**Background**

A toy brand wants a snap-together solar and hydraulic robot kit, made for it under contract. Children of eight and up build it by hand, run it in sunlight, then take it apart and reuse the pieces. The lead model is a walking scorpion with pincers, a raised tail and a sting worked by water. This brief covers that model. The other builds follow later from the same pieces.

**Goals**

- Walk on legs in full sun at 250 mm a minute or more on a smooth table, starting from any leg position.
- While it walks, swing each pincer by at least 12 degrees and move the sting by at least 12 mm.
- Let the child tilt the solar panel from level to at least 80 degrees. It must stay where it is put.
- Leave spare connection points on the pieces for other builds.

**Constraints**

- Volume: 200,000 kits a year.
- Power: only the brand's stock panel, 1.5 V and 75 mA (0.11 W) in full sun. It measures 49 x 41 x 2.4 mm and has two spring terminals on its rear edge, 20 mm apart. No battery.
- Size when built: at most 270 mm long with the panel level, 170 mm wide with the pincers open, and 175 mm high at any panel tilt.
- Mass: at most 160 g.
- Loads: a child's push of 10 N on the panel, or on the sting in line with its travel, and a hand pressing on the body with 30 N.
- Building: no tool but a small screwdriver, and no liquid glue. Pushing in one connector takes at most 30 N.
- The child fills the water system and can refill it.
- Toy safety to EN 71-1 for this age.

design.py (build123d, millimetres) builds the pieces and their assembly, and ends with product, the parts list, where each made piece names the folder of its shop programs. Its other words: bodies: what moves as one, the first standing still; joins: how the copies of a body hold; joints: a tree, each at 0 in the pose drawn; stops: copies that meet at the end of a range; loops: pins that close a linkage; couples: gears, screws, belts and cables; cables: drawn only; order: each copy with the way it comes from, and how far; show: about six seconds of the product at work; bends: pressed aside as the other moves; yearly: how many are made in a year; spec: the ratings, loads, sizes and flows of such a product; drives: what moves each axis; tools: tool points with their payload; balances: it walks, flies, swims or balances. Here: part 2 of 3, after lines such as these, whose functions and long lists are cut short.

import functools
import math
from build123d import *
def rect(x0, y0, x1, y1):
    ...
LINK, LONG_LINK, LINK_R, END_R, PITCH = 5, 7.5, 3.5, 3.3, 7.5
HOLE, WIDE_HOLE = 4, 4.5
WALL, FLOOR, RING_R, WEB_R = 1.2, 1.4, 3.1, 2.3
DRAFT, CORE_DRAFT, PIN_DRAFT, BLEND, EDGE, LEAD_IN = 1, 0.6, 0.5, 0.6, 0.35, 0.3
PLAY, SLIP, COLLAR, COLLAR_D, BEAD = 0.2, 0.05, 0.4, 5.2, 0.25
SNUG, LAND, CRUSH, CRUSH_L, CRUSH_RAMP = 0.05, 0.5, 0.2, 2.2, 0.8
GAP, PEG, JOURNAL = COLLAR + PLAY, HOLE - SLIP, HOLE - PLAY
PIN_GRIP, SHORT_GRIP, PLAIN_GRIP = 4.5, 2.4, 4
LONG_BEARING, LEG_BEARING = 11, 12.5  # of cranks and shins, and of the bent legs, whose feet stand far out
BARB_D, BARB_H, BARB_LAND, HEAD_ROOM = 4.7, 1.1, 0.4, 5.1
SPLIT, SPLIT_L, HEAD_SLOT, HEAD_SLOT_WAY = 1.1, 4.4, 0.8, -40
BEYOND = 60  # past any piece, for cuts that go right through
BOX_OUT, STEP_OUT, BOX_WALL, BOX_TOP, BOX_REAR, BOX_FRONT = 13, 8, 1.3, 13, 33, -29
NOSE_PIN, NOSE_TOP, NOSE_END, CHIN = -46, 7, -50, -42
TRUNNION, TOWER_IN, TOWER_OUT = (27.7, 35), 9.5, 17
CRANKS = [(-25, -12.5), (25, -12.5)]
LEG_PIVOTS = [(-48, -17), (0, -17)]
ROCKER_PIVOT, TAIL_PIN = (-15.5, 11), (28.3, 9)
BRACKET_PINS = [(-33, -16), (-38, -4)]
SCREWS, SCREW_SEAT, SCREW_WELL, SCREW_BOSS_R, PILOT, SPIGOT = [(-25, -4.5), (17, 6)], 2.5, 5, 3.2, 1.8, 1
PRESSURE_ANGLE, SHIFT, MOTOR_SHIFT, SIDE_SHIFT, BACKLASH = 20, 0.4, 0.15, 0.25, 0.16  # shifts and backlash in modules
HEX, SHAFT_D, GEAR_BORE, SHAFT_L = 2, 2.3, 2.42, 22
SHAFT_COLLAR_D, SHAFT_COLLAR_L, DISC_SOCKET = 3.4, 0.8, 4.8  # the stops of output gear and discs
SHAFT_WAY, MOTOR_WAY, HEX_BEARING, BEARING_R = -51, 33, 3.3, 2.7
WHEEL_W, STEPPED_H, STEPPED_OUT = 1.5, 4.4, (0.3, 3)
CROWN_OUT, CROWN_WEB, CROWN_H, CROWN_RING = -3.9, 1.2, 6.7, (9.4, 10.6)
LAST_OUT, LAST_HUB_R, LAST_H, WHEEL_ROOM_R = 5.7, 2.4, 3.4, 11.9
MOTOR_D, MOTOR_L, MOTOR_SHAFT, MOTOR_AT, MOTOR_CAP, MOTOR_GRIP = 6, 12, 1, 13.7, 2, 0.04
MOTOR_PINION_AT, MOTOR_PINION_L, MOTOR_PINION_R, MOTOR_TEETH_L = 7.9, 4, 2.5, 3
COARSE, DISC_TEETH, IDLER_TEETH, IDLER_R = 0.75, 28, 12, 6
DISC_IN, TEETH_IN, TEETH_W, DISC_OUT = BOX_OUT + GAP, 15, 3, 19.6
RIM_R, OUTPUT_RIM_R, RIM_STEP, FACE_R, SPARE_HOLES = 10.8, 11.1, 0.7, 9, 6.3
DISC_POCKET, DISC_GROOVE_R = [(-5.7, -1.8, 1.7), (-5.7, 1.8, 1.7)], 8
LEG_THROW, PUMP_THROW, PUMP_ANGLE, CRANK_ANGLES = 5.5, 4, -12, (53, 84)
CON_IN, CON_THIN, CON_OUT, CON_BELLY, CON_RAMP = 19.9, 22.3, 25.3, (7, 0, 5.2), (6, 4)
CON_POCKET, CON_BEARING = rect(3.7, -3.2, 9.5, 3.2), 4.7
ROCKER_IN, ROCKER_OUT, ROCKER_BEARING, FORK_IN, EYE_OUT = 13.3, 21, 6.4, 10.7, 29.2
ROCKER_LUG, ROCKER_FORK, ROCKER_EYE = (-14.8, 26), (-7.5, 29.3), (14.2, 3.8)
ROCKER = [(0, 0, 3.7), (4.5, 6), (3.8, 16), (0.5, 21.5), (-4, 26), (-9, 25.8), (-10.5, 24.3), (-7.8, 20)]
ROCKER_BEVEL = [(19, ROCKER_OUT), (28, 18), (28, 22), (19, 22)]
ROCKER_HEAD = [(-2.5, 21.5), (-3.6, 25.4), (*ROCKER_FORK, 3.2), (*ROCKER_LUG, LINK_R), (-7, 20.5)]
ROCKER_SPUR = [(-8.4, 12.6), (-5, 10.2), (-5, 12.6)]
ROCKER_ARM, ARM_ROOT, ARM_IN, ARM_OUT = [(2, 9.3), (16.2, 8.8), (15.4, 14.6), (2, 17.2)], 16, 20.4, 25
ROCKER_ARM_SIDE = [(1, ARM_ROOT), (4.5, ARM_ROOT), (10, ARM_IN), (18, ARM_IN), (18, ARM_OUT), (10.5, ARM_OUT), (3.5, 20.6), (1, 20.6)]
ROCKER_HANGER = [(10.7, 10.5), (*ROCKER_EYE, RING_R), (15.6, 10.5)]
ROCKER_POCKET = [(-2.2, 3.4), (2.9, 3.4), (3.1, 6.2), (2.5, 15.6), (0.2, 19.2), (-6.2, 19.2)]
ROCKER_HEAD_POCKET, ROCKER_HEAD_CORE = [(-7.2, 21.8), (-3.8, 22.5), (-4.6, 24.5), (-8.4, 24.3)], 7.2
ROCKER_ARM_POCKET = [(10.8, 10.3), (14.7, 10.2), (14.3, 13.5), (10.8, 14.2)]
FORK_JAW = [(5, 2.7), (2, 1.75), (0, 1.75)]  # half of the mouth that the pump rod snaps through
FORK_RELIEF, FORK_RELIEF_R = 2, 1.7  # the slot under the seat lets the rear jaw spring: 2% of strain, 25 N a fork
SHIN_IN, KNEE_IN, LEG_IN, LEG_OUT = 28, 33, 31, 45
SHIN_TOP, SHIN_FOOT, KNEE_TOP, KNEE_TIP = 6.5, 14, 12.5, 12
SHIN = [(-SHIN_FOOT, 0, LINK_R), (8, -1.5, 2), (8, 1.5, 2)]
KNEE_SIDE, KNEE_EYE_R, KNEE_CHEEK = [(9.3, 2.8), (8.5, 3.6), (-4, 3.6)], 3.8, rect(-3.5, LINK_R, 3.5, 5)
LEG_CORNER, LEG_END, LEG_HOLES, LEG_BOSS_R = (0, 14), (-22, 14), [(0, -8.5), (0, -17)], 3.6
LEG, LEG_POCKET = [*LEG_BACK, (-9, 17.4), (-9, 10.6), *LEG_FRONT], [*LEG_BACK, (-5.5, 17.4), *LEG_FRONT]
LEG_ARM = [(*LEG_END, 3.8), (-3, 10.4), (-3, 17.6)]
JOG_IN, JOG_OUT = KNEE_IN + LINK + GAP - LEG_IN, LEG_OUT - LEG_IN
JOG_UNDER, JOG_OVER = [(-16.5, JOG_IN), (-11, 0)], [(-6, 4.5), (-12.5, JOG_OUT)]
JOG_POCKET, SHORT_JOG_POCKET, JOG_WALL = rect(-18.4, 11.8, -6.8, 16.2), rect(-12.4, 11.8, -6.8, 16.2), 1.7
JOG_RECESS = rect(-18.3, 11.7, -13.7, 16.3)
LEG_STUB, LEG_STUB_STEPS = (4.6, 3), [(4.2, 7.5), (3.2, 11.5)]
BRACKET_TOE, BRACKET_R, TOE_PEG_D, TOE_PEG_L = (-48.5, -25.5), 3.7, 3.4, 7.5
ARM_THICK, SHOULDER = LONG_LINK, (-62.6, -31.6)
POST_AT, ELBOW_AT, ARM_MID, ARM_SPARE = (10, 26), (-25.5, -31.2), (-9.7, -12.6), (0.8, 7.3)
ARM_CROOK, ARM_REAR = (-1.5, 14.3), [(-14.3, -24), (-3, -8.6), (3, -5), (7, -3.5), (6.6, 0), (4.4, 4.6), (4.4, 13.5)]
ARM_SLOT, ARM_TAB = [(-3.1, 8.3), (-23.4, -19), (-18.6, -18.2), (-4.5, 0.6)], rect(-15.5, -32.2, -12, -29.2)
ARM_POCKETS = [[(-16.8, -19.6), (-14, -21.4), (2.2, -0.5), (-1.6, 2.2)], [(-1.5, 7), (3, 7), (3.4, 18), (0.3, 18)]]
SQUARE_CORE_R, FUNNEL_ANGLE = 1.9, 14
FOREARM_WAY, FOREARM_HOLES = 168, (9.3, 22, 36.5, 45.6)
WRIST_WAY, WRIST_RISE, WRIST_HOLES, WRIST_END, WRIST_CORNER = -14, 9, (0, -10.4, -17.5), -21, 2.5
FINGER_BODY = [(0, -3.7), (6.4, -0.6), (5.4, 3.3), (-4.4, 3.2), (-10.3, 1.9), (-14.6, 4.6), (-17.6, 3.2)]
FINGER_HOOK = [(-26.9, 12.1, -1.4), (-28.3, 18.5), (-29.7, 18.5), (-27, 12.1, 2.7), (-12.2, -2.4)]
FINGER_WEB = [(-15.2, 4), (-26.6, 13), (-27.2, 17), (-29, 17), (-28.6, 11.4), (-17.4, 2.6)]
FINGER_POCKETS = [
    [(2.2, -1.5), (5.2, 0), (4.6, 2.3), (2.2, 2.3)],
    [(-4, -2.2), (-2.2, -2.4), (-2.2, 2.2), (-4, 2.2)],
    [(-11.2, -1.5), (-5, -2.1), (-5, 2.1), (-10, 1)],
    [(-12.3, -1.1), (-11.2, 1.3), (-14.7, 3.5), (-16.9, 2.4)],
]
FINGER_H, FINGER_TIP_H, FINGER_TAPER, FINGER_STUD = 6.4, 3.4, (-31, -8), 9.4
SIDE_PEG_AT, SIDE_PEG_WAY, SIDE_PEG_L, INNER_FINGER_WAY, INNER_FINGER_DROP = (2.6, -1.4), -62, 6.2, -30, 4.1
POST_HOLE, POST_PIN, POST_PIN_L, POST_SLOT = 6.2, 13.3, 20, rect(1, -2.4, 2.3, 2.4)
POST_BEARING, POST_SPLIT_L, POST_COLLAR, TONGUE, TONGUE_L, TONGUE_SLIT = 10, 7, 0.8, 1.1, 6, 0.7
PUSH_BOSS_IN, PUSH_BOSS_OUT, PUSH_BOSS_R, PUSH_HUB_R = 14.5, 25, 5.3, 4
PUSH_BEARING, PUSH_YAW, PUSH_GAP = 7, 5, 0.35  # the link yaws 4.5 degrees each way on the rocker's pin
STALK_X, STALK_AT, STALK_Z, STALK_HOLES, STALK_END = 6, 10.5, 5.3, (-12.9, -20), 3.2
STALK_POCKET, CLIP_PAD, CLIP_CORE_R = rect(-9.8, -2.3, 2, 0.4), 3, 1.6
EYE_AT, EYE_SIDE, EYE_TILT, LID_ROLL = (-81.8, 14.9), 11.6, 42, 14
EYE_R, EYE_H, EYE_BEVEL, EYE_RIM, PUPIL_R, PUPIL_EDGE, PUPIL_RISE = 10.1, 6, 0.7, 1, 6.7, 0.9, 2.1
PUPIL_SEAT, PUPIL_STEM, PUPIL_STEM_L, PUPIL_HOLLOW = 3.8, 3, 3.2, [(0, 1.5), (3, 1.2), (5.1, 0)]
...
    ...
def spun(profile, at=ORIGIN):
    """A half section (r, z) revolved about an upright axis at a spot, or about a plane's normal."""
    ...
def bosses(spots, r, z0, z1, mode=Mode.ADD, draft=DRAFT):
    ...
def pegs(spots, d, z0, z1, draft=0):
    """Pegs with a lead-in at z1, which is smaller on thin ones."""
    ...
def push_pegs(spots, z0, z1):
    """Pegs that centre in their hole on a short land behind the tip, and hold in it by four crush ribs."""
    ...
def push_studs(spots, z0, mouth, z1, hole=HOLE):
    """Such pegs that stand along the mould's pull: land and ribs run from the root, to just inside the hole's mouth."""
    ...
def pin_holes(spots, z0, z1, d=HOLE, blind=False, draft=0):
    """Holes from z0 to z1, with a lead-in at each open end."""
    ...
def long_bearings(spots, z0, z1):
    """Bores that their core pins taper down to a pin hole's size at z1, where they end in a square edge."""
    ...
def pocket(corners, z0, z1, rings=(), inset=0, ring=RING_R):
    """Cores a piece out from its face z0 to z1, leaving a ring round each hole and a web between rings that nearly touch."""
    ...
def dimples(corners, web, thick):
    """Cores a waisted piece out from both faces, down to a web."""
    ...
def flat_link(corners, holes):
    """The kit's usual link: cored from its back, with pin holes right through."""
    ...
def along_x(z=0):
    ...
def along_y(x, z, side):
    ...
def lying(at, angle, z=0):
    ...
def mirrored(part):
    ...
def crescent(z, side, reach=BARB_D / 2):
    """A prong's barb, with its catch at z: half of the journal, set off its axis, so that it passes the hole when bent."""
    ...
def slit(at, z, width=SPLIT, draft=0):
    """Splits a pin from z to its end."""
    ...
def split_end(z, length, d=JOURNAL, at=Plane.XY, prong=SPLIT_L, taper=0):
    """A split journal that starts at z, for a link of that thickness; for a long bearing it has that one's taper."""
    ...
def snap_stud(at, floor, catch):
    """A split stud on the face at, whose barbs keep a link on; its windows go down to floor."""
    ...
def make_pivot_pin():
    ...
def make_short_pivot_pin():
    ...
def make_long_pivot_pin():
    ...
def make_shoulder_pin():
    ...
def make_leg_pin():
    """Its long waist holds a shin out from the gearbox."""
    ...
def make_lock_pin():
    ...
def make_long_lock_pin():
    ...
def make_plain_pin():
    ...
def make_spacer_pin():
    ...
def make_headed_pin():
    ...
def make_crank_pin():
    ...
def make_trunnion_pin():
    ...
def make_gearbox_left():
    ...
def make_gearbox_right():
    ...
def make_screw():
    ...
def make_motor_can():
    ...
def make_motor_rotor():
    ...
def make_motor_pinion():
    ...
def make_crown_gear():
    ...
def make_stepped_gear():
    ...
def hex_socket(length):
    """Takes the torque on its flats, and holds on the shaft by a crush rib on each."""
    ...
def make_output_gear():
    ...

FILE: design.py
def shaft_profile():
    """The output shaft's half section: chamfered ends, and the collar that the output gear is pressed against."""
    r, collar, under = SHAFT_D / 2, SHAFT_COLLAR_D / 2, LAST_OUT - SHAFT_COLLAR_L
    end = [(r, HEX_END - LEAD_IN), (r - LEAD_IN, HEX_END), (0, HEX_END)]
    return [*flipped(end), (r, under), (collar, under), (collar, LAST_OUT), (r, LAST_OUT), *end]


def make_hex_shaft():
    """Hexagonal where it drives, and round where the fast green gear runs on it."""
    with BuildPart() as blank:
        extrude(hexagon(HEX, -HEX_END), 2 * HEX_END)
        bosses([ORIGIN], SHAFT_COLLAR_D, -HEX_START, LAST_OUT, draft=0)
    with BuildPart() as shaft:
        add(spun(shaft_profile()))
        add(blank.part, mode=Mode.INTERSECT)
    return shaft.part


def make_round_shaft():
    with BuildPart() as shaft:
        pegs([ORIGIN], SHAFT_D, 0, SHAFT_L / 2)
        mirror(about=Plane.XY)
    return shaft.part


# ---- side gears and pump drive
def toothed_disc(rim):
    """Hub, teeth and the rim that keeps the idlers on their studs; z counts from the hub's face."""
    back, step = DISC_RIM - TEETH_W, DISC_FACE - RIM_STEP
    extrude(teeth(COARSE, DISC_TEETH, -SIDE_SHIFT, back), TEETH_W)
    add(spun([(0, DISC_RIM), (rim, DISC_RIM), (rim, step), (FACE_R + RIM_STEP, step), (FACE_R, DISC_FACE), (0, DISC_FACE)]))
    bosses([ORIGIN], RING_R, back, 0)
    return back


def make_crank_disc():
    with BuildPart() as disc:
        back = toothed_disc(RIM_R)
        pocket(DISC_POCKET, back, DISC_FACE - FLOOR)
        pin_holes([ORIGIN], 0, DISC_FACE)
        pin_holes([(LEG_THROW, 0), (0, SPARE_HOLES), (0, -SPARE_HOLES)], back, DISC_FACE)
    return disc.part


def pump_stud():
    """Its face, and how far its windows go down and its catch stands up."""
    return Plane((PUMP_THROW, 0, DISC_FACE), x_dir=(0, 1, 0), z_dir=(0, 0, 1)), -FLOOR - 2 * PLAY, CON_IN + CON_BEARING + PLAY - DISC_OUT


def make_output_disc():
    """The shaft's end bottoms in its socket, which keeps it clear of the idlers."""
    depth, hub = DISC_FACE - FLOOR, RING_R + SLIP
    with BuildPart() as disc:
        back = toothed_disc(OUTPUT_RIM_R)
        add(spun([(hub, back), (DISC_GROOVE_R, back), (DISC_GROOVE_R - lean(depth), depth), (hub + lean(depth), depth)]), mode=Mode.SUBTRACT)
        snap_stud(*pump_stud())
        hex_socket(DISC_SOCKET)
    return disc.part


def make_idler():
    flange = TEETH_IN - LEAD_IN - BOX_OUT - PLAY
    with BuildPart() as idler:
        bosses([ORIGIN], IDLER_R, 0, flange, draft=0)
        extrude(teeth(COARSE, IDLER_TEETH, SIDE_SHIFT, flange), TEETH_W)
        pin_holes([ORIGIN], 0, flange + TEETH_W)
    return idler.part


def make_con_rod():
    thick, thin, (high, low) = CON_OUT - CON_IN, CON_THIN - CON_IN, CON_RAMP
    with BuildPart() as rod:
        slab([(0, 0, HOLE), CON_BELLY, (CON_L, 0, LINK_R), CON_BELLY], 0, thick)
        trim(polygon([(CON_L - high, thick + GAP), (CON_L - low, thin), (BEYOND, thin), (BEYOND, thick + GAP)]), Mode.SUBTRACT)
        pocket(CON_POCKET, 0, thick - FLOOR)
        bosses([ORIGIN], HEAD_ROOM / 2, thick, CON_BEARING, Mode.SUBTRACT)
        pin_holes([ORIGIN], 0, CON_BEARING, blind=True)
        pin_holes([(CON_L, 0)], 0, thin)
    return rod.part


@functools.cache
def make_rocker_left():
    """A bell crank: the con rod drives its eye, its fork works the pump and its lug a pincer. z counts from the middle plane."""
    eye_in, bearing = CON_THIN + GAP, ROCKER_IN + ROCKER_BEARING
    relief = [(*ROCKER_FORK, FORK_RELIEF_R), (*polar(ROCKER_FORK, -FORK_RELIEF, FORK_WAY), FORK_RELIEF_R)]
    with BuildPart() as arm:
        slab(ROCKER_ARM, ARM_ROOT, ARM_OUT + 1)
        trim(polygon(ROCKER_ARM_SIDE))
    with BuildPart() as rocker:
        slab(ROCKER, ROCKER_IN, ROCKER_OUT)
        extrude(Plane.YZ * polygon(ROCKER_BEVEL), BEYOND, both=True, mode=Mode.SUBTRACT)
        extrude(polygon(ROCKER_SPUR, ROCKER_IN), WALL)
        pocket(ROCKER_POCKET, ROCKER_IN, ROCKER_OUT - FLOOR)
        for face in (FORK_IN, FORK_IN + LINK):
            slab(ROCKER_HEAD, ROCKER_IN, face)
        pocket(ROCKER_HEAD_POCKET, FORK_IN, FORK_IN + ROCKER_HEAD_CORE)
        add(arm.part)
        pocket(ROCKER_ARM_POCKET, ARM_IN, ARM_OUT - FLOOR)
        slab(ROCKER_HANGER, eye_in, ARM_OUT)
        bosses([ROCKER_EYE], LINK_R, eye_in, EYE_OUT)
        bosses([ROCKER_EYE], HEAD_ROOM / 2, EYE_OUT, eye_in + LINK, Mode.SUBTRACT)
        pin_holes([ROCKER_EYE], eye_in, eye_in + LINK, blind=True)
        bosses([ORIGIN], HEAD_ROOM / 2, ROCKER_OUT, bearing, Mode.SUBTRACT)
        pin_holes([ORIGIN], ROCKER_IN, bearing, blind=True)
        pin_holes([ROCKER_LUG, ROCKER_FORK], FORK_IN, FORK_IN + LINK)
        extrude(polygon(laid(flipped(FORK_JAW) + FORK_JAW, ROCKER_FORK, FORK_WAY), FORK_IN), LINK, mode=Mode.SUBTRACT)
        extrude(outline(relief, FORK_IN), ROCKER_OUT - FORK_IN, mode=Mode.SUBTRACT)
    return rocker.part


def make_rocker_right():
    return mirrored(make_rocker_left())


# ---- legs
def bent_leg(jog_pocket):
    """The L with its jogged short arm and the boss that reaches in to the crank."""
    boss = DISC_OUT + GAP - LEG_IN
    with BuildPart() as arm:
        slab(LEG_ARM, 0, JOG_OUT + 1)
        trim(polygon([(-BEYOND, JOG_IN), *JOG_UNDER, (-LINK_R, 0), (-LINK_R, JOG_OVER[0][1]), *JOG_OVER, (-BEYOND, JOG_OUT)]))
    with BuildPart() as room:
        slab(jog_pocket, -1, JOG_OUT - FLOOR)
        trim(polygon([(-BEYOND, -1), (-LINK_R, -1), *laid(JOG_OVER, (-JOG_WALL, 0)), (-BEYOND, JOG_OUT)]))
    with BuildPart() as leg:
        slab(LEG, 0, LINK)
        add(arm.part)
        add(room.part, mode=Mode.SUBTRACT)
        bosses([ORIGIN], LEG_BOSS_R, 0, boss, draft=CORE_DRAFT)
        bosses([LEG_END], HEAD_ROOM / 2, JOG_OUT, JOG_IN + LINK, Mode.SUBTRACT)
        pin_holes([LEG_END], JOG_IN, JOG_IN + LINK, blind=True)
        bosses([ORIGIN], WIDE_HOLE / 2, LINK, boss + LEG_BEARING, Mode.SUBTRACT, CORE_DRAFT)
        long_bearings([ORIGIN], boss, boss + LEG_BEARING)
        pin_holes([LEG_CORNER, *LEG_HOLES], 0, LINK)
    return leg.part


@functools.cache
def make_front_leg_left():
    with BuildPart() as leg:
        add(bent_leg(SHORT_JOG_POCKET))
        pocket(LEG_POCKET, LINK, FLOOR, LEG_RINGS, WALL, END_R)
        pocket(JOG_RECESS, JOG_OUT, JOG_IN + FLOOR)
    return leg.part


def make_front_leg_right():
    return mirrored(make_front_leg_left())


@functools.cache
def make_rear_leg_left():
    (foot, step), (peg, end) = LEG_STUB_STEPS
    with BuildPart() as leg:
        add(bent_leg(JOG_POCKET))
        pocket(LEG_POCKET, 0, LINK - FLOOR, LEG_RINGS, WALL, LEG_BOSS_R + PLAY / 2)
        bosses([LEG_STUB], foot / 2, LINK, step)
        pegs([LEG_STUB], peg, step, end, DRAFT)
    return leg.part


def make_rear_leg_right():
    return mirrored(make_rear_leg_left())


def make_shin():
    with BuildPart() as shin:
        flat_link(SHIN, [(SHIN_TOP, 0), ORIGIN, (-SHIN_FOOT, 0)])
    return shin.part


def make_knee_link():
    """Its two cheeks key it to the shin."""
    eye = [polar((KNEE_TOP, 0), KNEE_EYE_R, 22.5 + 45 * k) for k in range(-3, 3)]
    with BuildPart() as link:
        flat_link([(-KNEE_TIP, 0, END_R), *flipped(KNEE_SIDE), *eye, *KNEE_SIDE], [(KNEE_TOP, 0), ORIGIN, (-KNEE_TIP, 0)])
        for cheek in (KNEE_CHEEK, flipped(KNEE_CHEEK)):
            for end in (FLOOR, -LINK):
                slab(cheek, 0, end, draft=CORE_DRAFT)
    return link.part


@functools.cache
def make_bracket_left():
    """Carries the front shin's pivot, which is its origin."""
    low, high, toe = (minus(spot, LEG_PIVOTS[0]) for spot in (*BRACKET_PINS, BRACKET_TOE))
    shape, holes = [(*toe, END_R), (*low, END_R), (*high, END_R), (0, 0, BRACKET_R)], [low, high, toe, ORIGIN]
    with BuildPart() as bracket:
        waisted(shape, LINK, LINK / 2)
        pegs([lying(toe, 180, LINK / 2)], TOE_PEG_D, WIDE_HOLE / 2 + PLAY, TOE_PEG_L)
        pocket(shape, 0, LINK - FLOOR, holes, WALL)
        pin_holes([low, high, toe], 0, LINK)
        bosses([ORIGIN], END_R, LINK, LONG_BEARING)
        long_bearings([ORIGIN], LONG_BEARING, 0)
    return bracket.part


def make_bracket_right():
    return mirrored(make_bracket_left())


# ---- head and pincers
def make_head_beam():
    shoulder, stalk, nose = (0, -SHOULDER[1]), (STALK_X, STALK_AT), (NOSE_PIN - SHOULDER[0], PITCH / 2)
    wing = [(*nose, LINK_R), plus(stalk, (LINK_R, LINK / 2)), (*shoulder, LINK_R), (*stalk, LINK_R), (STALK_X + LINK_R, PITCH / 2)]
    shape, shoulders, holes = flipped(wing) + wing, [shoulder, *flipped([shoulder])], [stalk, nose, *flipped([stalk, nose])]
    with BuildPart() as beam:
        slab(shape, 0, LINK, blended=True)
        pocket(shape, 0, LINK - FLOOR, shoulders + holes, WALL)
        pin_holes(holes, 0, LINK)
        bosses(shoulders, RING_R, 0, LINK - ARM_THICK)
        pin_holes(shoulders, LINK, LINK - ARM_THICK, HOLE + SLIP, blind=True, draft=PIN_DRAFT)
    return beam.part


@functools.cache
def make_arm_left():
    inner, front, rear = PLATE_PINS
    elbow = [(*ELBOW_HOLES[k], LINK_R) for k in (3, 0, 1)]
    holes = [ORIGIN, ARM_MID, ARM_SPARE, *PLATE_PINS, *ELBOW_HOLES]
    with BuildPart() as arm:
        slab([(*inner, LINK_R), ARM_CROOK, *elbow, *ARM_REAR, (*rear, LINK_R), plus(front, (LINK_R, LINK_R))], 0, ARM_THICK, blended=True)
        slab(ARM_TAB, 0, ARM_THICK - 1)
        slab(ARM_SLOT, ARM_THICK + 1, -1, mode=Mode.SUBTRACT)
        for room in ARM_POCKETS:
            pocket(room, 0, ARM_THICK - FLOOR, holes)
        bosses([plus(ELBOW_AT, SQUARE_MIDDLE)], SQUARE_CORE_R, 0, ARM_THICK - FLOOR, Mode.SUBTRACT)
        bosses(holes, HOLE / 2 + LEAD_IN, 0, WALL, Mode.SUBTRACT, FUNNEL_ANGLE)
        pin_holes(holes, 0, ARM_THICK)
    return arm.part


def make_arm_right():
    return mirrored(make_arm_left())


@functools.cache
def make_forearm_left():
    """Its heel lies under the arm, to which two pins hold it."""
    heel, holes = minus(ARM_MID, ELBOW_AT), [polar(ORIGIN, d, FOREARM_WAY) for d in FOREARM_HOLES]
    half = (FOREARM_WAY - heading(ORIGIN, heel)) / 2
    crook = polar(ORIGIN, LINK_R / math.sin(math.radians(half)), FOREARM_WAY - half)
    with BuildPart() as forearm:
        flat_link([(*holes[-1], LINK_R), (0, 0, LINK_R), (*heel, LINK_R), crook], [heel, ORIGIN, *holes])
    return forearm.part


def make_forearm_right():
    return mirrored(make_forearm_left())


@functools.cache
def make_wrist_left():
    low, high = WRIST_RISE - LINK_R, WRIST_RISE + LINK_R
    shape = [(0, 0, LINK_R), (0, WRIST_RISE, LINK_R), (WRIST_END + WRIST_CORNER, high - WRIST_CORNER, WRIST_CORNER), (WRIST_END, low), (-LINK_R, low)]
    with BuildPart() as wrist:
        flat_link(shape, [ORIGIN, *((x, WRIST_RISE) for x in WRIST_HOLES)])
    return wrist.part


def make_wrist_right():
    return mirrored(make_wrist_left())


def make_finger():
    back = [(PITCH, FINGER_H / 2), (FINGER_TAPER[1], FINGER_H / 2), (FINGER_TAPER[0], FINGER_TIP_H / 2)]
    with BuildPart() as finger:
        waisted(FINGER_BODY + FINGER_HOOK, FINGER_H)
        trim(polygon(flipped(back) + back))
        waisted(FINGER_WEB, FLOOR)
        for room in FINGER_POCKETS:
            dimples(room, 2 * WALL, FINGER_H)
        for side in SIDES:
            push_studs([ORIGIN], side * WALL, side * INNER_FINGER_DROP, side * FINGER_STUD)
        pegs([lying(SIDE_PEG_AT, SIDE_PEG_WAY)], HOLE, WALL / 2, SIDE_PEG_L)
    return finger.part


def make_shoulder_plate():
    """The corner that overhangs the arm has a long bearing for the post."""
    post, *holes = laid(SQUARE, SQUARE_MIDDLE)
    with BuildPart() as plate:
        slab([(*hole, LINK_R) for hole in (post, *holes)], 0, LINK, blended=True)
        bosses([post], END_R, 0, LINK - POST_BEARING)
        bosses([ORIGIN], SQUARE_CORE_R, 0, LINK - FLOOR, Mode.SUBTRACT)
        pin_holes(holes, 0, LINK)
        long_bearings([post], LINK, LINK - POST_BEARING)
    return plate.part


def post_cores(side):
    """What a slide forms in one face of the post: half of its hole and of its slot."""
    r, face = HOLE / 2, LINK / 2
    hole = spun([(0, 0), (r, 0), (r, face - LEAD_IN), (r + LEAD_IN, face), (0, face)], along_y(POST_HOLE, 0, side))
    return [hole, Solid.extrude(Plane.XZ * outline(POST_SLOT), (0, side * face, 0))]


def make_post():
    """Swivels in the shoulder plate. Its side pin, along y, holds the push link between a collar and a barbed tongue; x runs up."""
    pin, collar = along_y(POST_PIN, 0, 1), PUSH_BOSS_IN + POST[1] - PLAY / 2
    catch, back = collar + PUSH_BEARING + PLAY, POST_PIN - JOURNAL / 2 + TONGUE
    with BuildPart() as post:
        waisted(rect(0, -LINK / 2, POST_PIN + LINK, LINK / 2), 2 * LINK_R)
        trim(outline([(-LINK, -LINK_R), (POST_PIN, 0, LINK_R), (-LINK, LINK_R)]))
        add([core for side in SIDES for core in post_cores(side)], mode=Mode.SUBTRACT)
        split_end(0, POST_BEARING, at=Plane((0, 0, 0), x_dir=(0, 1, 0), z_dir=(-1, 0, 0)), prong=POST_SPLIT_L, taper=PIN_DRAFT)
        bosses([pin], HOLE / 2, 0, collar - POST_COLLAR, draft=0)
        bosses([pin], COLLAR_D / 2, collar - POST_COLLAR, collar, draft=0)
        pegs([pin], JOURNAL, collar, POST_PIN_L)
        add(pin * crescent(catch, -1))
        for start, root in ((back, catch - TONGUE_L), (POST_PIN - LINK, catch + BARB_H)):
            extrude(polygon(rect(start, root, back + TONGUE_SLIT, catch + BARB_H + TONGUE_SLIT)), LINK, both=True, mode=Mode.SUBTRACT)
    return post.part


def make_push_link():
    """Swings with the post as one strut, which pushes straight from the rocker's pin to the post's axis; its rear hole is waisted."""
    eye, inner, outer = (PUSH_L, 0), PUSH_BOSS_IN - PUSH_IN, PUSH_BOSS_OUT - PUSH_IN
    octagon = [polar(eye, PUSH_BOSS_R, 22.5 + 45 * k) for k in range(8)]
    shape = [(0, 0, LINK_R), (PUSH_L - HOLE / 2, -LINK_R), (PUSH_L - HOLE / 2, LINK_R)]
    with BuildPart() as link:
        slab(shape, 0, LINK, blended=True)
        pocket(shape, 0, LINK - FLOOR, [ORIGIN, (PITCH, 0)], WALL, END_R)
        pin_holes([(PITCH, 0)], 0, LINK)
        slab(octagon, 0, outer)
        bosses([eye], PUSH_HUB_R, LINK - 1, inner)
        pocket(octagon, outer, inner + PUSH_BEARING, inset=WALL)
        pin_holes([eye], inner, inner + PUSH_BEARING, blind=True)
        for face in (0, LINK):
            bosses([ORIGIN], WIDE_HOLE / 2, LINK / 2, face, Mode.SUBTRACT, -PUSH_YAW)
    return link.part


def make_eye_stalk():
    step = NOSE_TOP - STALK_Z
    with BuildPart() as stalk:
        waisted([(STALK_HOLES[1], 0, LINK_R), (STALK_END, -LINK_R), (STALK_END, step), (-LINK, step), (-LINK, LINK_R)], LINK)
        push_pegs([lying(ORIGIN, 90)], step - PLAY, step + PIN_GRIP)
        pin_holes([(x, 0) for x in STALK_HOLES], -LINK / 2, LINK / 2)
        dimples(STALK_POCKET, FLOOR, LINK)
    return stalk.part


def make_eye_clip():
    back = minus(EYE_AT, CLIP_PIN)
    pad = laid([(CLIP_PAD, CLIP_PAD), (0, CLIP_PAD), (0, -CLIP_PAD)], back, -EYE_TILT)
    with BuildPart() as clip:
        waisted([(0, 0, END_R), *pad], LINK)
        push_pegs([lying(back, 180 - EYE_TILT)], -PLAY, PUPIL_SEAT - WALL - PLAY)
        pin_holes([ORIGIN], -LINK / 2, LINK / 2)
        for side in SIDES:
            bosses([polar(back, CLIP_PAD, heading(back, ORIGIN))], CLIP_CORE_R, side * LINK, side * FLOOR / 2, Mode.SUBTRACT)
    return clip.part


def make_eye_cup():
    """Has a socket for either side of the head, and a hole for either slant of the lid."""
    sockets, hollow = [(side * EYE_SOCKET, 0) for side in SIDES], PUPIL_SEAT - WALL
    skirt = [(EYE_R - WALL - lean(EYE_H), hollow), (EYE_R - WALL, 0), (EYE_R, 0), (EYE_R - lean(EYE_H), EYE_H - EYE_BEVEL)]
    dish = [(EYE_R - EYE_BEVEL, EYE_H), (EYE_R - EYE_RIM, EYE_H), (PUPIL_R + PLAY, PUPIL_SEAT + PUPIL_EDGE), (PUPIL_R + PLAY / 2, PUPIL_SEAT)]
    with BuildPart() as cup:
        add(spun([(0, hollow), *skirt, *dish, (0, PUPIL_SEAT)]))
        slab([(*spot, END_R) for spot in sockets], hollow + PLAY, 0)
        pin_holes(sockets, 0, hollow, blind=True)
        pin_holes([ORIGIN], 0, PUPIL_SEAT, PUPIL_STEM)
        bosses([polar(ORIGIN, LID_PEG_AT, 90 + roll) for roll in (0, LID_ROLL)], LID_PEG / 2, EYE_H, LID_PEG_END - SLIP, Mode.SUBTRACT, 0)
    return cup.part


def make_pupil():
    crown = (0, PUPIL_EDGE + PUPIL_RISE)
    with BuildPart() as pupil:
        with BuildSketch(Plane.XZ):
            with BuildLine():
                Polyline(crown, *PUPIL_HOLLOW, (PUPIL_R, 0), (PUPIL_R, PUPIL_EDGE))
                RadiusArc((PUPIL_R, PUPIL_EDGE), crown, -(PUPIL_R**2 + PUPIL_RISE**2) / (2 * PUPIL_RISE))
            make_face()
        revolve(axis=Axis.Z)
        push_studs([ORIGIN], PUPIL_RISE, 0, -PUPIL_STEM_L, PUPIL_STEM)
    return pupil.part

def make_eyelid():
    under, inner = LID_H - WALL, EYE_R + SLIP
    top = [(0, LID_H), (LID_R - EDGE, LID_H), (LID_R - lean(LID_H), LID_H - LEAD_IN)]
    with BuildPart() as lid:
        add(spun([*top, (LID_R, LID_SKIRT), (inner + lean(under), LID_SKIRT), (inner, under), (0, under)]))
        slab(rect(-BEYOND, LID_EDGE, BEYOND, BEYOND), LID_H + 1, 0, mode=Mode.INTERSECT)
        bosses([(0, EYE_R - EDGE)], WALL, under + PLAY, EYE_H)
        push_studs([(0, LID_PEG_AT)], under, EYE_H - BLEND, LID_PEG_END, LID_PEG)
    return lid.part


# ---- hydraulics; x runs from the rod's head toward the nipple
def barrel_bore(mouth, depth, end):
    """A barrel's core: the bore, and the passage on through the nipple."""
    r, bottom, tip = BORE / 2 + lean(depth, BORE_DRAFT), mouth + depth, end + NIPPLE_L
    passage = [(NIPPLE_BORE / 2 + lean(tip - bottom, PIN_DRAFT), bottom), (NIPPLE_BORE / 2, tip), (0, tip)]
    return spun([(0, mouth), (r + LEAD_IN + PLAY / 2, mouth), (r, mouth + 1), (BORE / 2, bottom), *passage], along_x())


def barrel_body(mouth, depth, end):
    """The tube, with a lug for the window in each half of its closure. Faces across the axis lean by SLIP, for draft."""
    r, tip, head = NIPPLE_D / 2, end + NIPPLE_L, mouth + depth + BARREL_END
    dome = [(BARREL_R, head - 1), (BARREL_R - 1, head - SLIP), (NECK_R, head), (NECK_R - SLIP, end - SLIP)]
    nipple = [(r, end), (r, tip - NIPPLE_CONE - SLIP), (NIPPLE_BARB / 2, tip - NIPPLE_CONE), (NIPPLE_TIP / 2, tip), (0, tip)]
    add(spun([(0, mouth), (BARREL_R, mouth), *dome, *nipple], along_x()))
    waisted(laid(BARREL_LUG, (mouth, 0)), 2 * BARREL_LUG_H)


def make_pump_barrel():
    """Its two sockets are open below, so that it snaps down on the trunnion pins and lifts off to be filled."""
    reach, trunnions = TOWER_IN - GAP, [along_y(0, 0, side) for side in SIDES]
    mouth = Plane.XZ * polygon(laid(flipped(SOCKET_JAW) + SOCKET_JAW, ORIGIN, FORK_WAY + 180 - PUMP_WAY))
    with BuildPart() as barrel:
        barrel_body(*PUMP_BARREL)
        bosses(trunnions, TRUNNION_R, 0, reach, draft=CORE_DRAFT)
        pin_holes(trunnions, reach, SOCKET_FLOOR, HOLE + SLIP, blind=True, draft=CORE_DRAFT)
        for side in SIDES:
            extrude(Pos(0, side * reach) * mouth, reach - SOCKET_FLOOR, dir=(0, -side, 0), mode=Mode.SUBTRACT)
        add(barrel_bore(*PUMP_BARREL), mode=Mode.SUBTRACT)
    return barrel.part


def make_sting_barrel():
    """Two rings keep it from sliding in the yoke, and the key between them from turning."""
    ring = (YOKE_W + PLAY) / 2
    with BuildPart() as barrel:
        barrel_body(*STING_BARREL)
        for side in SIDES:
            bosses([along_x()], FLANGE_R, side * ring, side * (ring + FLANGE_L))
        slab(rect(-ring - GAP, -KEY_W / 2, ring + GAP, KEY_W / 2), 0, PLAY / 2 - FLANGE_R)
        add(barrel_bore(*STING_BARREL), mode=Mode.SUBTRACT)
    return barrel.part


def piston_rod(start, length):
    """The ribbed shank, the tip for the cap, and a guide disc and flange that have less side play than the lip has squeeze."""
    flange, r = length - CAP_L, BORE / 2 - SLIP
    waisted(rect(start, -ROD / 2, flange - GUIDE_L / 2, ROD / 2), ROD)
    dimples(rect(start + RING_R, -ROD_WEB / 2, flange - GUIDE_AT - 2 * GUIDE_L, ROD_WEB / 2), ROD_WEB, ROD)
    for x in (flange - GUIDE_AT, flange):
        add(spun([(0, x - GUIDE_L), (r, x - GUIDE_L + lean(LINK)), (r, x - lean(LINK)), (0, x)], along_x()))
    add(spun([(0, flange - GAP), (ROD_TIP[0][0], flange - GAP), *laid(ROD_TIP[1:], (0, flange))], along_x()))


def make_pump_rod():
    bar, knob, ends = FORK_IN - LEAD_IN, FORK_IN + LINK + LEAD_IN, [along_y(0, 0, side) for side in SIDES]
    with BuildPart() as rod:
        piston_rod(1, PUMP_ROD_L)
        waisted(rect(-KNOB_R, -bar, KNOB_R, bar), 2 * KNOB_R)
        for y in (-BAR_PITCH, 0, BAR_PITCH):
            pocket(laid(BAR_POCKET, (0, y)), -KNOB_R, KNOB_R - FLOOR)
        bosses(ends, JOURNAL / 2, bar - PLAY, knob + PLAY, draft=0)
        pegs(ends, 2 * KNOB_R, knob, KNOB_OUT)
    return rod.part


def make_sting_rod():
    with BuildPart() as rod:
        waisted(rect(-LINK, -LINK_R, HEAD_L, LINK_R), HEAD_H)
        trim(outline([(HEAD_NOSE, 0, HEAD_H / 2), (BEYOND, 0, HEAD_H / 2)]))
        piston_rod(HEAD_L - 1, STING_ROD_L)
        dimples(rect(RING_R, WALL - LINK_R, HEAD_L - 1, LINK_R - WALL), FLOOR, HEAD_H)
        pin_holes([ORIGIN], -HEAD_H / 2, HEAD_H / 2)
    return rod.part


def make_piston_cap():
    """Oiled; the water presses its lip to the bore, and the lip's own spring keeps the air out on the way back."""
    with BuildPart() as cap:
        add(spun([(CAP_R, 0), *CAP_LIP, (CAP_CROWN_R - PLAY, CAP_L), (0, CAP_L), *ROD_TIP[::-1]]))
    return cap.part


def make_closure():
    """Half of the collar that sits on a barrel's lugs and guides the rod; of two alike, each latches through the other's ear."""
    guide, seat, face = ROD / 2 + PLAY, BARREL_R + SLIP, CLOSURE_L - lean(CLOSURE_R)
    back = [(CLOSURE_R, face - BLEND), (CLOSURE_R - BLEND, face), (0, CLOSURE_L)]
    (ear_x, ear_y), catch, tip = CLOSURE_EAR[0], -CLOSURE_EAR_H - PLAY / 2, LATCH_OUT + LATCH_BARB
    barb = [(LATCH_OUT - SLIP, catch - LATCH_NOSE), (tip, catch - PLAY), (tip, catch), (LATCH_OUT, catch)]
    latch = [(LATCH_IN - SLIP, LATCH_ROOT), (LATCH_IN + SLIP, catch - LATCH_NOSE), *barb, (LATCH_OUT - SLIP, LATCH_ROOT)]
    eye = rect(-(LATCH_W + PLAY) / 2, -LATCH_OUT - SLIP, (LATCH_W + PLAY) / 2, LATCH_ROOM - LATCH_IN)
    with BuildPart() as half:
        add(spun(flipped(back) + back, along_x()))
        split(bisect_by=Plane.XY)
        slab(flipped(CLOSURE_EAR), 0, CLOSURE_EAR_H)
        slab(rect(ear_x, ear_y, -ear_x, LATCH_OUT), 0, CLOSURE_EAR_H)
        extrude(polygon(rect(-PITCH, LATCH_IN - LATCH_ROOM, PITCH, PITCH)), LATCH_ROOT, mode=Mode.SUBTRACT)
        extrude(Plane.YZ * polygon(latch), LATCH_W / 2, both=True)
        extrude(polygon(eye), PITCH, mode=Mode.SUBTRACT)
        add(spun([(0, -2 * SLIP), (seat, 0), (seat, PITCH), (0, PITCH)], along_x()), mode=Mode.SUBTRACT)
        slab(BARREL_LUG, PITCH, 0, -PLAY / 2, Mode.SUBTRACT)
        extrude(polygon(rect(-PITCH, -guide, 1, guide)), guide, mode=Mode.SUBTRACT)
        # a dowel keeps the halves from sliding off their barbs
        pegs([(-CLOSURE_L / 2, DOWEL_AT)], DOWEL, 0, -DOWEL_L)
        pin_holes([(-CLOSURE_L / 2, -DOWEL_AT)], 0, DOWEL_L + LEAD_IN, DOWEL + SLIP, blind=True)
    return half.part


def hose_way():
    """The hose's middle line, from the pump's nipple to the sting's."""
    start, end = ((x, 0, z) for x, z in HOSE_ENDS)
    with BuildLine() as line:
        Spline(start, *HOSE, end, tangents=[way(PUMP_WAY), way(180)])
    return line.line.edge()


def make_hose():
    """Both ends are stretched over a nipple."""
    path, outer, inner, swollen = hose_way(), HOSE_D / 2, HOSE_BORE / 2, HOSE_D / 2 + HOSE_SWELL
    sleeve = [(inner, 0), (outer, 0), (swollen, HOSE_FLARE), (swollen, HOSE_GRIP), (NIPPLE_D / 2, HOSE_GRIP), (NIPPLE_D / 2, HOSE_FLARE)]
    with BuildPart() as hose:
        with BuildSketch(Plane(path @ 0, z_dir=path % 0)):
            Circle(outer)
            Circle(inner, mode=Mode.SUBTRACT)
        sweep(path=path)
        add([spun(sleeve, Plane(path @ 0, z_dir=-(path % 0))), spun(sleeve, Plane(path @ 1, z_dir=path % 1))])
    return hose.part


def make_yoke():
    """Clips round the sting's barrel, which runs along z; y is up."""
    stubs = [lying(ORIGIN, 0), lying(ORIGIN, 180)]
    with BuildPart() as yoke:
        with BuildSketch():
            Circle(YOKE_R)
            Rectangle(YOKE_W, YOKE_FOOT, align=(Align.CENTER, Align.MAX))
        extrude(amount=YOKE_W / 2, both=True)
        bosses(stubs, YOKE_BOSS_R, BARREL_R - GAP, YOKE_OUT, draft=0)
        pin_holes(stubs, YOKE_OUT, YOKE_OUT - YOKE_SOCKET, blind=True)
        push_pegs([lying(ORIGIN, -90)], YOKE_FOOT - PLAY, YOKE_FOOT + PIN_GRIP)
        with BuildSketch():
            Circle(BARREL_R)
            Rectangle(KEY_W + PLAY / 2, FLANGE_R + PLAY / 2, align=(Align.CENTER, Align.MAX))
            add(polygon(YOKE_JAW + [(-x, y) for x, y in reversed(YOKE_JAW)]))
        extrude(amount=YOKE_W, both=True, mode=Mode.SUBTRACT)
    return yoke.part


def make_saddle():
    floor = -HEAD_H / 2
    under = floor - SADDLE_FLOOR
    with BuildPart() as saddle:
        slab(SADDLE, under, floor)
        slab(SADDLE_KEY, floor - PLAY, SADDLE_KEY_H)
        slab(SADDLE_WALL, under, HEAD_H / 2)
        bosses([SADDLE_POST], SADDLE_FOOT_R, under, HEAD_H / 2)
        pegs([SADDLE_POST], 2 * SADDLE_POST_R, HEAD_H / 2, SADDLE_POST_H, DRAFT)
        push_studs([ORIGIN], floor, floor, -PLAY)
        trim(polygon(SADDLE_WINDOW), Mode.SUBTRACT)
    return saddle.part


def make_sting():
    with BuildPart() as sting:
        waisted([(STING_HOLES[-1], 0, STING_R), (STING_REAR, -STING_R), (STING_REAR, STING_R)], 3 * STING_H, STING_STUB_Z)
        trim(polygon(STING_SIDE))
        bosses([along_x(BALL_Z)], BALL_NECK_R, BALL_X, STING_HOLES[-1] - RING_R, draft=0)
        with Locations((BALL_X, 0, BALL_Z)):
            Sphere(BALL_R)
        pegs([along_y(x, STING_STUB_Z, side) for x in STING_STUBS for side in SIDES], HOLE, STING_R - 1, STING_STUB_OUT)
        pegs([along_y(STING_STUBS[1], STING_STUB_Z, side) for side in SIDES], STING_COLLAR[0], STING_R - 1, STING_COLLAR[1])
        for x, waist in zip(STING_HOLES[1:], (STING_STUB_Z, 0, BALL_Z)):
            r = HOLE / 2 + lean(PITCH)
            add(spun([(0, waist - PITCH), (r, waist - PITCH), (HOLE / 2, waist), (r, waist + PITCH), (0, waist + PITCH)], (x, 0)), mode=Mode.SUBTRACT)
        pin_holes([ORIGIN], 0, STING_H)
    return sting.part


# ---- tail
@functools.cache
def make_tail_root_left():
    """z counts from the inner face; the square front bears on the gearbox's tower."""
    thick, lug_in, lug_out = (out - ROOT_IN for out in (ROOT_OUT, ROOT_LUG_IN, ROOT_LUG_OUT))
    neck = [(*ROOT_NECK, ROOT_NECK_R), (*ROOT_KNEE, LINK_R)]
    slot = [polar(ROOT_AXLE, end, ROOT_LUG_WAY) for end in ROOT_SLOT]
    with BuildPart() as root:
        slab(ROOT_BACK + neck + ROOT_FRONT, 0, thick)
        for step in (ROOT_BASE_STEP, ROOT_NECK_STEP):
            slab(step, thick + 1, LINK, mode=Mode.SUBTRACT)
        bosses([ROOT_KNEE], LINK_R + PLAY / 2, 0, lug_out)
        slab(laid(ROOT_LUG_FOOT, ROOT_KNEE, ROOT_LUG_WAY), lug_in, 0)
        pocket(neck, 0, LINK - FLOOR, [ROOT_NECK, ROOT_KNEE], WALL)
        slab([(*polar(ROOT_KNEE, ROOT_LUG_FOOT[0][0], ROOT_LUG_WAY), END_R), (*slot[1], LINK_R + PLAY)], lug_in, lug_out)
        slab([(*end, HOLE / 2 + SLIP) for end in slot], lug_out + 1, lug_out - SLOT_MOUTH, mode=Mode.SUBTRACT)
        slab([(*end, SLOT_WAIST / 2) for end in slot], lug_in - 1, lug_out + 1, mode=Mode.SUBTRACT)
        bosses([ROOT_AXLE], HOLE / 2 + 2 * SLIP, lug_in - 1, lug_out, Mode.SUBTRACT)
        pocket(ROOT_POCKET, 0, thick - FLOOR)
        bosses(ROOT_HOLES, RING_R, thick - 1, thick - LINK)
        bosses(ROOT_HOLES, WIDE_HOLE / 2 + PLAY, 0, thick - LINK, Mode.SUBTRACT)
        pin_holes(ROOT_HOLES, thick - LINK, thick)
        pin_holes([ORIGIN, ROOT_NECK], 0, LINK)
        bosses([ROOT_KNEE], HOLE / 2 + PLAY, lug_out, -1, Mode.SUBTRACT)
    return root.part


def make_tail_root_right():
    return mirrored(make_tail_root_left())


def make_tail_strut():
    seat, yoke = STING_AXIS - YOKE_FOOT - AXLE[1], (YOKE_AT - AXLE[0], 0)
    with BuildPart() as strut:
        slab(rect(-BEYOND, -STRUT_OUT, LINK, STRUT_OUT), -HOLE, seat + LINK, draft=CORE_DRAFT)
        trim(outline(STRUT_SIDE))
        for side in SIDES:
            for r, out in AXLE_STEPS:
                pegs([along_y(0, 0, side)], 2 * r, 0, out)
            push_pegs([along_y(*spot, side) for spot in STRUT_STUBS[:2]], STRUT_OUT / 2, ROOT_IN)
            push_pegs([along_y(*spot, side) for spot in STRUT_STUBS[2:]], STRUT_OUT / 2, STRUT_OUT + SHORT_STUB)
        for plan, ceiling in STRUT_POCKETS:
            slab(plan, -PITCH, ceiling, mode=Mode.SUBTRACT, draft=CORE_DRAFT)
        bosses([yoke], COLLAR_D / 2, 0, seat - LINK, Mode.SUBTRACT)
        pin_holes([yoke], seat - LINK, seat)
    return strut.part


@functools.cache
def make_tail_plate_left():
    with BuildPart() as plate:
        flat_link(PLATE, PLATE_HOLES)
    return plate.part


def make_tail_plate_right():
    return mirrored(make_tail_plate_left())


# ---- solar module
def hinge_peg(side):
    """A split peg whose prongs press four round pads into a tail plate's hole: 12 mN m in all when new, against the module's 2.4."""
    peg = along_y(0, 0, side)
    pegs([peg], JOURNAL, STRUT_OUT / 2, ROOT_IN)
    with Locations(peg.offset(HINGE_PAD_OUT)), PolarLocations((HOLE + CRUSH) / 2 - HINGE_PAD_R, 4, 45):
        Sphere(HINGE_PAD_R, rotation=(0, 0, 180))
    slit(peg, STRUT_OUT, HINGE_SPLIT)


def make_tray():
    rim, under = rect(TRAY_FRONT, -TRAY_OUT, TRAY_REAR, TRAY_OUT), TRAY_FLOOR - BOX_WALL
    sockets, ledge, (long, wide, high) = RAIL_PEGS + flipped(RAIL_PEGS), TRAY_OUT - CATCH_NOTCH, TRAY_CORNER
    notch = rect(CATCH[0] - GAP, ledge, CATCH[1] + GAP, RAIL_OUT)
    backing = rect(CATCH[0] - GAP - WALL, ledge - FLOOR - PLAY, CATCH[1] + GAP + WALL, ledge - PLAY / 2)
    lead_way = rect(TRAY_REAR - 2 * WALL, SPRING_AT - SPRING_NOTCH[1] / 2, TRAY_REAR + WALL, SPRING_AT + SPRING_NOTCH[1] / 2)
    with BuildPart() as lug:
        slab(rect(-LINK, SLIP - STRUT_OUT, LINK, STRUT_OUT - SLIP), -RING_R, TRAY_FLOOR, draft=CORE_DRAFT)
        trim(outline(TRAY_LUG))
    with BuildPart() as fins:
        for hand in (list, flipped):
            slab(hand(rect(0, FIN_IN, BEYOND, FIN_IN + BOX_WALL)), TRAY_FLOOR, -LINK, draft=PIN_DRAFT)
        trim(polygon(FIN))
    with BuildPart() as tray:
        for end in (TRAY_TOP, TRAY_BOTTOM):
            slab(rim, TRAY_FLOOR, end)
        pocket(rim, TRAY_TOP, TRAY_FLOOR, inset=BOX_WALL)
        pocket(rim, TRAY_BOTTOM, under, inset=BOX_WALL)
        loft([along_x(TRAY_FLOOR) * polygon(rect(-w / 2, -h / 2, w / 2, h / 2), x) for x, w, h in TRAY_TAB], ruled=True)
        bosses(sockets, RAIL_BOSS_R, TRAY_FLOOR, TRAY_TOP)
        for hand in (list, flipped):
            slab(hand(RAIL_TIE), TRAY_FLOOR, TRAY_TOP)
        pin_holes(sockets, TRAY_TOP, TRAY_TOP - RAIL_PEG_L - PLAY, RAIL_PEG, blind=True)
        bosses(TRAY_HOLES, RING_R, under, TRAY_SKIRT)
        pin_holes(TRAY_HOLES, TRAY_SKIRT, TRAY_FLOOR)
        pegs([along_y(x, TRAY_FLOOR, side) for x in TRAY_STUBS for side in SIDES], HOLE, TRAY_OUT - 1, TRAY_STUB_OUT)
        for hand in (list, flipped):
            waisted(hand(laid(TRAY_STUB_FOOT, (TRAY_STUBS[0], 0))), HOLE + PLAY, TRAY_FLOOR)
            slab(hand(lead_way), TRAY_TOP + 1, TRAY_FLOOR + COLLAR, mode=Mode.SUBTRACT)
            slab(hand(backing), under + PLAY, TRAY_BOTTOM)
            slab(hand(notch), TRAY_BOTTOM, TRAY_FLOOR, mode=Mode.SUBTRACT)
        for window in TRAY_WINDOWS:
            extrude(polygon(window, under), BOX_WALL, mode=Mode.SUBTRACT)
        trim(polygon([(-BEYOND, TRAY_SKIRT), *TRAY_KEEL, (BEYOND, TRAY_SKIRT), (BEYOND, BEYOND), (-BEYOND, BEYOND)]))
        add([lug.part, fins.part])
        for side in SIDES:
            corner = Vector(TRAY_FRONT, side * TRAY_OUT, TRAY_SKIRT)
            ConvexPolyhedron([corner, corner + (long, 0, 0), corner - (0, side * wide, 0), corner + (0, 0, high)], mode=Mode.SUBTRACT)
            hinge_peg(side)
        slab(TRAY_LUG_CORE, TRAY_FLOOR + 1, -1, mode=Mode.SUBTRACT)
    return tray.part


def rail_window():
    """The opening over a rail's catch, through which the mould forms it."""
    cheek = -RAIL_CHEEK - BEAD
    plan = rect(CATCH[0] - COLLAR, cheek, CATCH[1] + COLLAR, cheek + CATCH_WINDOW)
    return slab(plan, TRAY_TOP + PITCH, TRAY_FLOOR - SLIP, mode=Mode.PRIVATE, draft=CORE_DRAFT)


@functools.cache
def make_rail_left():
    front, bar, (deep, wide) = TRAY_FRONT + LEAD_IN, PANEL_REAR - PLAY, SPRING_NOTCH
    notch = laid([(0, -wide / 2), (-deep, -wide / 2), (-deep, wide / 2), (0, wide / 2)], (TRAY_REAR, -SPRING_AT))
    plan = [(front, -RAIL_OUT), (TRAY_REAR, -RAIL_OUT), *notch, (TRAY_REAR, -RAIL_END), (bar, -RAIL_END), (bar, -RAIL_IN), (front, -RAIL_IN)]
    low, high, root, tip = RAIL_BOTTOM + 2 * SLIP, TRAY_FLOOR - SLIP, -RAIL_CHEEK - PLAY, CATCH_DEPTH - RAIL_CHEEK
    catch = [(root, low), (2 * SLIP - RAIL_CHEEK, low), (tip, high - EDGE), (tip, high), (root, high)]
    bevel = laid([(-RAIL_BEVEL, -RAIL_BEVEL / 2), (2 * RAIL_BEVEL, 2 * RAIL_BEVEL), (-RAIL_BEVEL, 2 * RAIL_BEVEL)], (bar, RAIL_GROOVE))
    with BuildPart() as rail:
        waisted(plan, 2 * (RAIL_SPLIT - LINK), RAIL_SPLIT)
        trim(polygon(RAIL_SIDE))
        slab(rect(-BEYOND, -RAIL_CHEEK, BEYOND, LINK), LINK, TRAY_TOP, mode=Mode.SUBTRACT, draft=CORE_DRAFT)
        extrude(Plane.XZ.offset(RAIL_BEVEL_END) * polygon(bevel), RAIL_IN - RAIL_BEVEL_END, dir=(0, -1, 0), mode=Mode.SUBTRACT)
        slab(laid(rect(-PITCH, -wide / 2, 1, wide / 2), (TRAY_REAR, -SPRING_AT)), RAIL_GROOVE + LINK, RAIL_GROOVE, mode=Mode.SUBTRACT)
        push_studs(RAIL_PEGS, TRAY_TOP, TRAY_TOP, TRAY_TOP - RAIL_PEG_L, RAIL_PEG)
        extrude(Plane.YZ.offset(CATCH[0]) * polygon(catch), CATCH[1] - CATCH[0], dir=(1, 0, 0))
        add(rail_window(), mode=Mode.SUBTRACT)
    return rail.part


def make_rail_right():
    return mirrored(make_rail_left())


def make_solar_panel():
    with BuildPart() as panel:
        Box(*PANEL, align=(Align.CENTER, Align.CENTER, Align.MIN))
        with Locations((0, 0, PANEL[2])):
            Box(*PANEL_SEAM, mode=Mode.SUBTRACT)
    return panel.part


def make_pad():
    with BuildPart() as pad:
        with BuildSketch():
            RectangleRounded(PAD[0], PAD[1], PAD_CORNER)
        extrude(amount=PAD[2])
    return pad.part


def make_terminal_spring():
    with BuildPart() as spring:
        Cylinder(SPRING_D / 2, SPRING_L)
        Cylinder(SPRING_D / 2 - SPRING_WIRE, SPRING_L, mode=Mode.SUBTRACT)
        with Locations((SPRING_D / 2 - 1, 0, 0)):
            Box(SPRING_D, SPRING_L, TERMINAL_T - TERMINAL_GRIP, mode=Mode.SUBTRACT)
    return spring.part


def make_lead_terminal():
    with BuildPart() as terminal:
        with BuildSketch():
            add(outline([(GAP, 0, TERMINAL_EYE_R), (LINK, -TERMINAL_EYE_R / 2), (LINK, TERMINAL_EYE_R / 2)]))
            with Locations((GAP, 0)):
                Circle(LEAD_D / 2, mode=Mode.SUBTRACT)
        extrude(amount=TERMINAL_T / 2, both=True)
        bosses([along_x()], TERMINAL_BARREL_R, LINK - 1, TERMINAL_L, draft=0)
    return terminal.part


# ---- placing
def flank(side, at, out=0, angle=0):
    """For a piece that lies on a flank with its z pointing outward."""
    return Location(Plane((at[0], side * out, at[1] + HEIGHT), x_dir=way(angle), z_dir=(0, side, 0)))


def inward(side, at, out, angle=0):
    return flank(-side, at, -out, angle)


def level(side, at, z, angle=0):
    """For a piece that lies flat; at and angle are those of the left side."""
    return Location((at[0], -side * at[1], z + HEIGHT), (0, 0, -side * angle))


def upright(at, angle=0):
    """For a piece in the middle plane that keeps the product's axes, pitched up by angle."""
    return Location((at[0], 0, at[1] + HEIGHT), (0, -angle, 0))


def eye(side):
    return Location(Plane((EYE_AT[0], side * EYE_SIDE, EYE_AT[1] + HEIGHT), x_dir=(0, -1, 0), z_dir=way(180 - EYE_TILT)))


FLIP, TO_X, QUARTER = Rot(180, 0, 0), Location(along_x()), Rot(0, 0, 90)
MOTOR = flank(-1, ROUND_SHAFT, 0, MOTOR_WAY) * Rot(0, 90, 0)
SOLAR, STING_ROD = upright(PANEL_PIVOT), upright((STING_HEAD, STING_AXIS))
PUMP, PUMP_ROD = upright(TRUNNION, PUMP_WAY), upright(FORK, PUMP_WAY)
ROD_TIPS = upright(PISTONS[0], PUMP_WAY), upright(PISTONS[1])
MOUTHS = PUMP * Pos(PUMP_MOUTH, 0, 0), upright((STING_MOUTH, STING_AXIS))
SPRINGS = [SOLAR * Location((SPRING_X, side * SPRING_AT, SPRING_Z), (90, 0, 0)) for side in SIDES]
HAND = {-1: "left", 1: "right"}
NUMBER = {-1: 1, 1: 2}
LEGS = [(side, k, 2 * NUMBER[side] - 1 + k, f"{('Front', 'Rear')[k]} leg {HAND[side]}-1") for side in SIDES for k in (0, 1)]

# Each pin: its place, the piece that it is pressed into, and the piece that its other end holds.
PINS = {
    "Pivot pin": [(flank(s, KNEES[s, k], KNEE_IN + LINK) * QUARTER, f"Knee link-{n}", leg) for s, k, n, leg in LEGS],
    "Short pivot pin": [(flank(s, CON_EYE, CON_THIN), f"Con rod-{NUMBER[s]}", f"Rocker {HAND[s]}-1") for s in SIDES],
    "Long pivot pin": [(inward(s, CRANKS[k], DISC_IN), f"Crank disc-{n}", f"Gearbox {HAND[s]}-1") for s, k, n, _ in LEGS],
    "Shoulder pin": [
        (level(-1, SHOULDER, BEAM_TOP) * QUARTER, "Head beam-1", "Arm left-1"),
        (level(1, SHOULDER, ARM_Z) * FLIP * QUARTER, "Arm right-1", "Head beam-1"),
    ],
    "Leg pin": [(inward(s, LEG_PIVOTS[k], SHIN_IN), f"Shin-{n}", f"{('Bracket', 'Gearbox')[k]} {HAND[s]}-1") for s, k, n, _ in LEGS],
    "Lock pin": [
        *[(flank(s, SHIN_PINS[s, k], KNEE_IN) * QUARTER, f"Shin-{n}", f"Knee link-{n}") for s, k, n, _ in LEGS],
        (level(-1, WRIST, ARM_TOP) * QUARTER, "Arm left-1", "Wrist left-1"),
    ],
    "Long lock pin": [(level(-1, spot, ARM_Z) * QUARTER, "Forearm left-1", "Arm left-1") for spot in (HEEL, ELBOW)],
    "Plain pin": [
        *[(flank(s, spot, STEP_OUT), f"Gearbox {HAND[s]}-1", f"Bracket {HAND[s]}-1") for s in SIDES for spot in BRACKET_PINS],
        *[(level(s, (NOSE_PIN, -PITCH / 2), NOSE_TOP), f"Gearbox {HAND[s]}-1", "Head beam-1") for s in SIDES],
        *[(level(s, plus(SHOULDER, PLATE_PINS[k]), ARM_TOP), f"Arm {HAND[s]}-1", f"Shoulder plate-{NUMBER[s]}") for s in SIDES for k in (0, 2)],
        *[(level(1, spot, ARM_Z), "Forearm right-1", "Arm right-1") for spot in (HEEL, ELBOW)],
        (level(1, WRIST, ARM_TOP), "Arm right-1", "Wrist right-1"),
        *[(flank(s, CLIP_PIN, STALK_AT - LINK / 2), f"Eye stalk-{NUMBER[s]}", f"Eye clip-{NUMBER[s]}") for s in SIDES],
        *[(flank(s, TAIL_PIN, ROOT_IN), f"Gearbox {HAND[s]}-1", f"Tail root {HAND[s]}-1") for s in SIDES],
        (flank(-1, PROP_FOOT, ROOT_IN), "Knee link-5", "Tail root left-1"),
    ],
    "Spacer pin": [(STING_ROD * Pos(0, 0, HEAD_H / 2), "Sting rod-1", "Sting-1")],
    "Headed pin": [(flank(s, LUG, FORK_IN + LINK, HEAD_SLOT_WAY), f"Rocker {HAND[s]}-1", f"Push link-{NUMBER[s]}") for s in SIDES],
    "Crank pin": [(flank(s, CRANK_PINS[s, k], DISC_OUT), f"Crank disc-{n}", leg) for s, k, n, leg in LEGS],
    "Trunnion pin": [(flank(s, TRUNNION, TOWER_IN), f"Gearbox {HAND[s]}-1", "Pump barrel-1") for s in SIDES],
}

if __name__ == "__main__":
    screw, stepped_gear, output_disc = make_screw(), make_stepped_gear(), make_output_disc()
    crank_disc, idler, con_rod = make_crank_disc(), make_idler(), make_con_rod()
    shin, knee_link, finger = make_shin(), make_knee_link(), make_finger()
    shoulder_plate, post, push_link = make_shoulder_plate(), make_post(), make_push_link()
    eye_stalk, eye_clip, eye_cup = make_eye_stalk(), make_eye_clip(), make_eye_cup()
    pupil, eyelid, piston_cap = make_pupil(), make_eyelid(), make_piston_cap()
    closure, pad, terminal_spring = make_closure(), make_pad(), make_terminal_spring()
    lead_terminal, pivot_pin, short_pivot_pin = make_lead_terminal(), make_pivot_pin(), make_short_pivot_pin()
    long_pivot_pin, leg_pin, lock_pin = make_long_pivot_pin(), make_leg_pin(), make_lock_pin()
    long_lock_pin, plain_pin, spacer_pin = make_long_lock_pin(), make_plain_pin(), make_spacer_pin()
    headed_pin, crank_pin, trunnion_pin = make_headed_pin(), make_crank_pin(), make_trunnion_pin()
    shoulder_pin = make_shoulder_pin()
    assembly = Compound(children=[
        flank(-1, ORIGIN) * make_gearbox_left(),  # Gearbox left-1
        flank(1, ORIGIN) * make_gearbox_right(),  # Gearbox right-1
        *[flank(1, spot, SCREW_SEAT) * screw for spot in SCREWS],  # Screw
        MOTOR * Pos(0, 0, MOTOR_AT) * make_motor_can(),  # Motor can-1
        MOTOR * Pos(0, 0, MOTOR_AT) * make_motor_rotor(),  # Motor rotor-1

        MOTOR * Location((0, 0, MOTOR_PINION_AT), (0, 0, MOTOR_ANGLE)) * make_motor_pinion(),  # Motor pinion-1
        flank(-1, ROUND_SHAFT) * make_round_shaft(),  # Round shaft-1
        flank(-1, ROUND_SHAFT, CROWN_OUT, CROWN_ANGLE) * make_crown_gear(),  # Crown gear-1
        flank(-1, ORIGIN, STEPPED_OUT[0], SECOND_ANGLE) * stepped_gear,  # Stepped gear-1
        flank(-1, ROUND_SHAFT, STEPPED_OUT[1], THIRD_ANGLE) * stepped_gear,  # Stepped gear-2
        flank(-1, ORIGIN, LAST_OUT, PUMP_ANGLE) * make_output_gear(),  # Output gear-1
        flank(-1, ORIGIN, 0, PUMP_ANGLE) * make_hex_shaft(),  # Hex shaft-1
        *[flank(s, ORIGIN, DISC_IN, PUMP_ANGLE) * output_disc for s in SIDES],  # Output disc
        *[flank(s, IDLERS[k], BOX_OUT + PLAY, IDLER_ANGLES[k]) * idler for s, k, *_ in LEGS],  # Idler
        *[flank(s, CRANKS[k], DISC_IN, DISC_ANGLES[s, k]) * crank_disc for s, k, *_ in LEGS],  # Crank disc
        *[flank(s, PUMP_PIN, CON_IN, heading(PUMP_PIN, CON_EYE)) * con_rod for s in SIDES],  # Con rod
        flank(-1, ROCKER_PIVOT) * make_rocker_left(),  # Rocker left-1
        flank(1, ROCKER_PIVOT) * make_rocker_right(),  # Rocker right-1
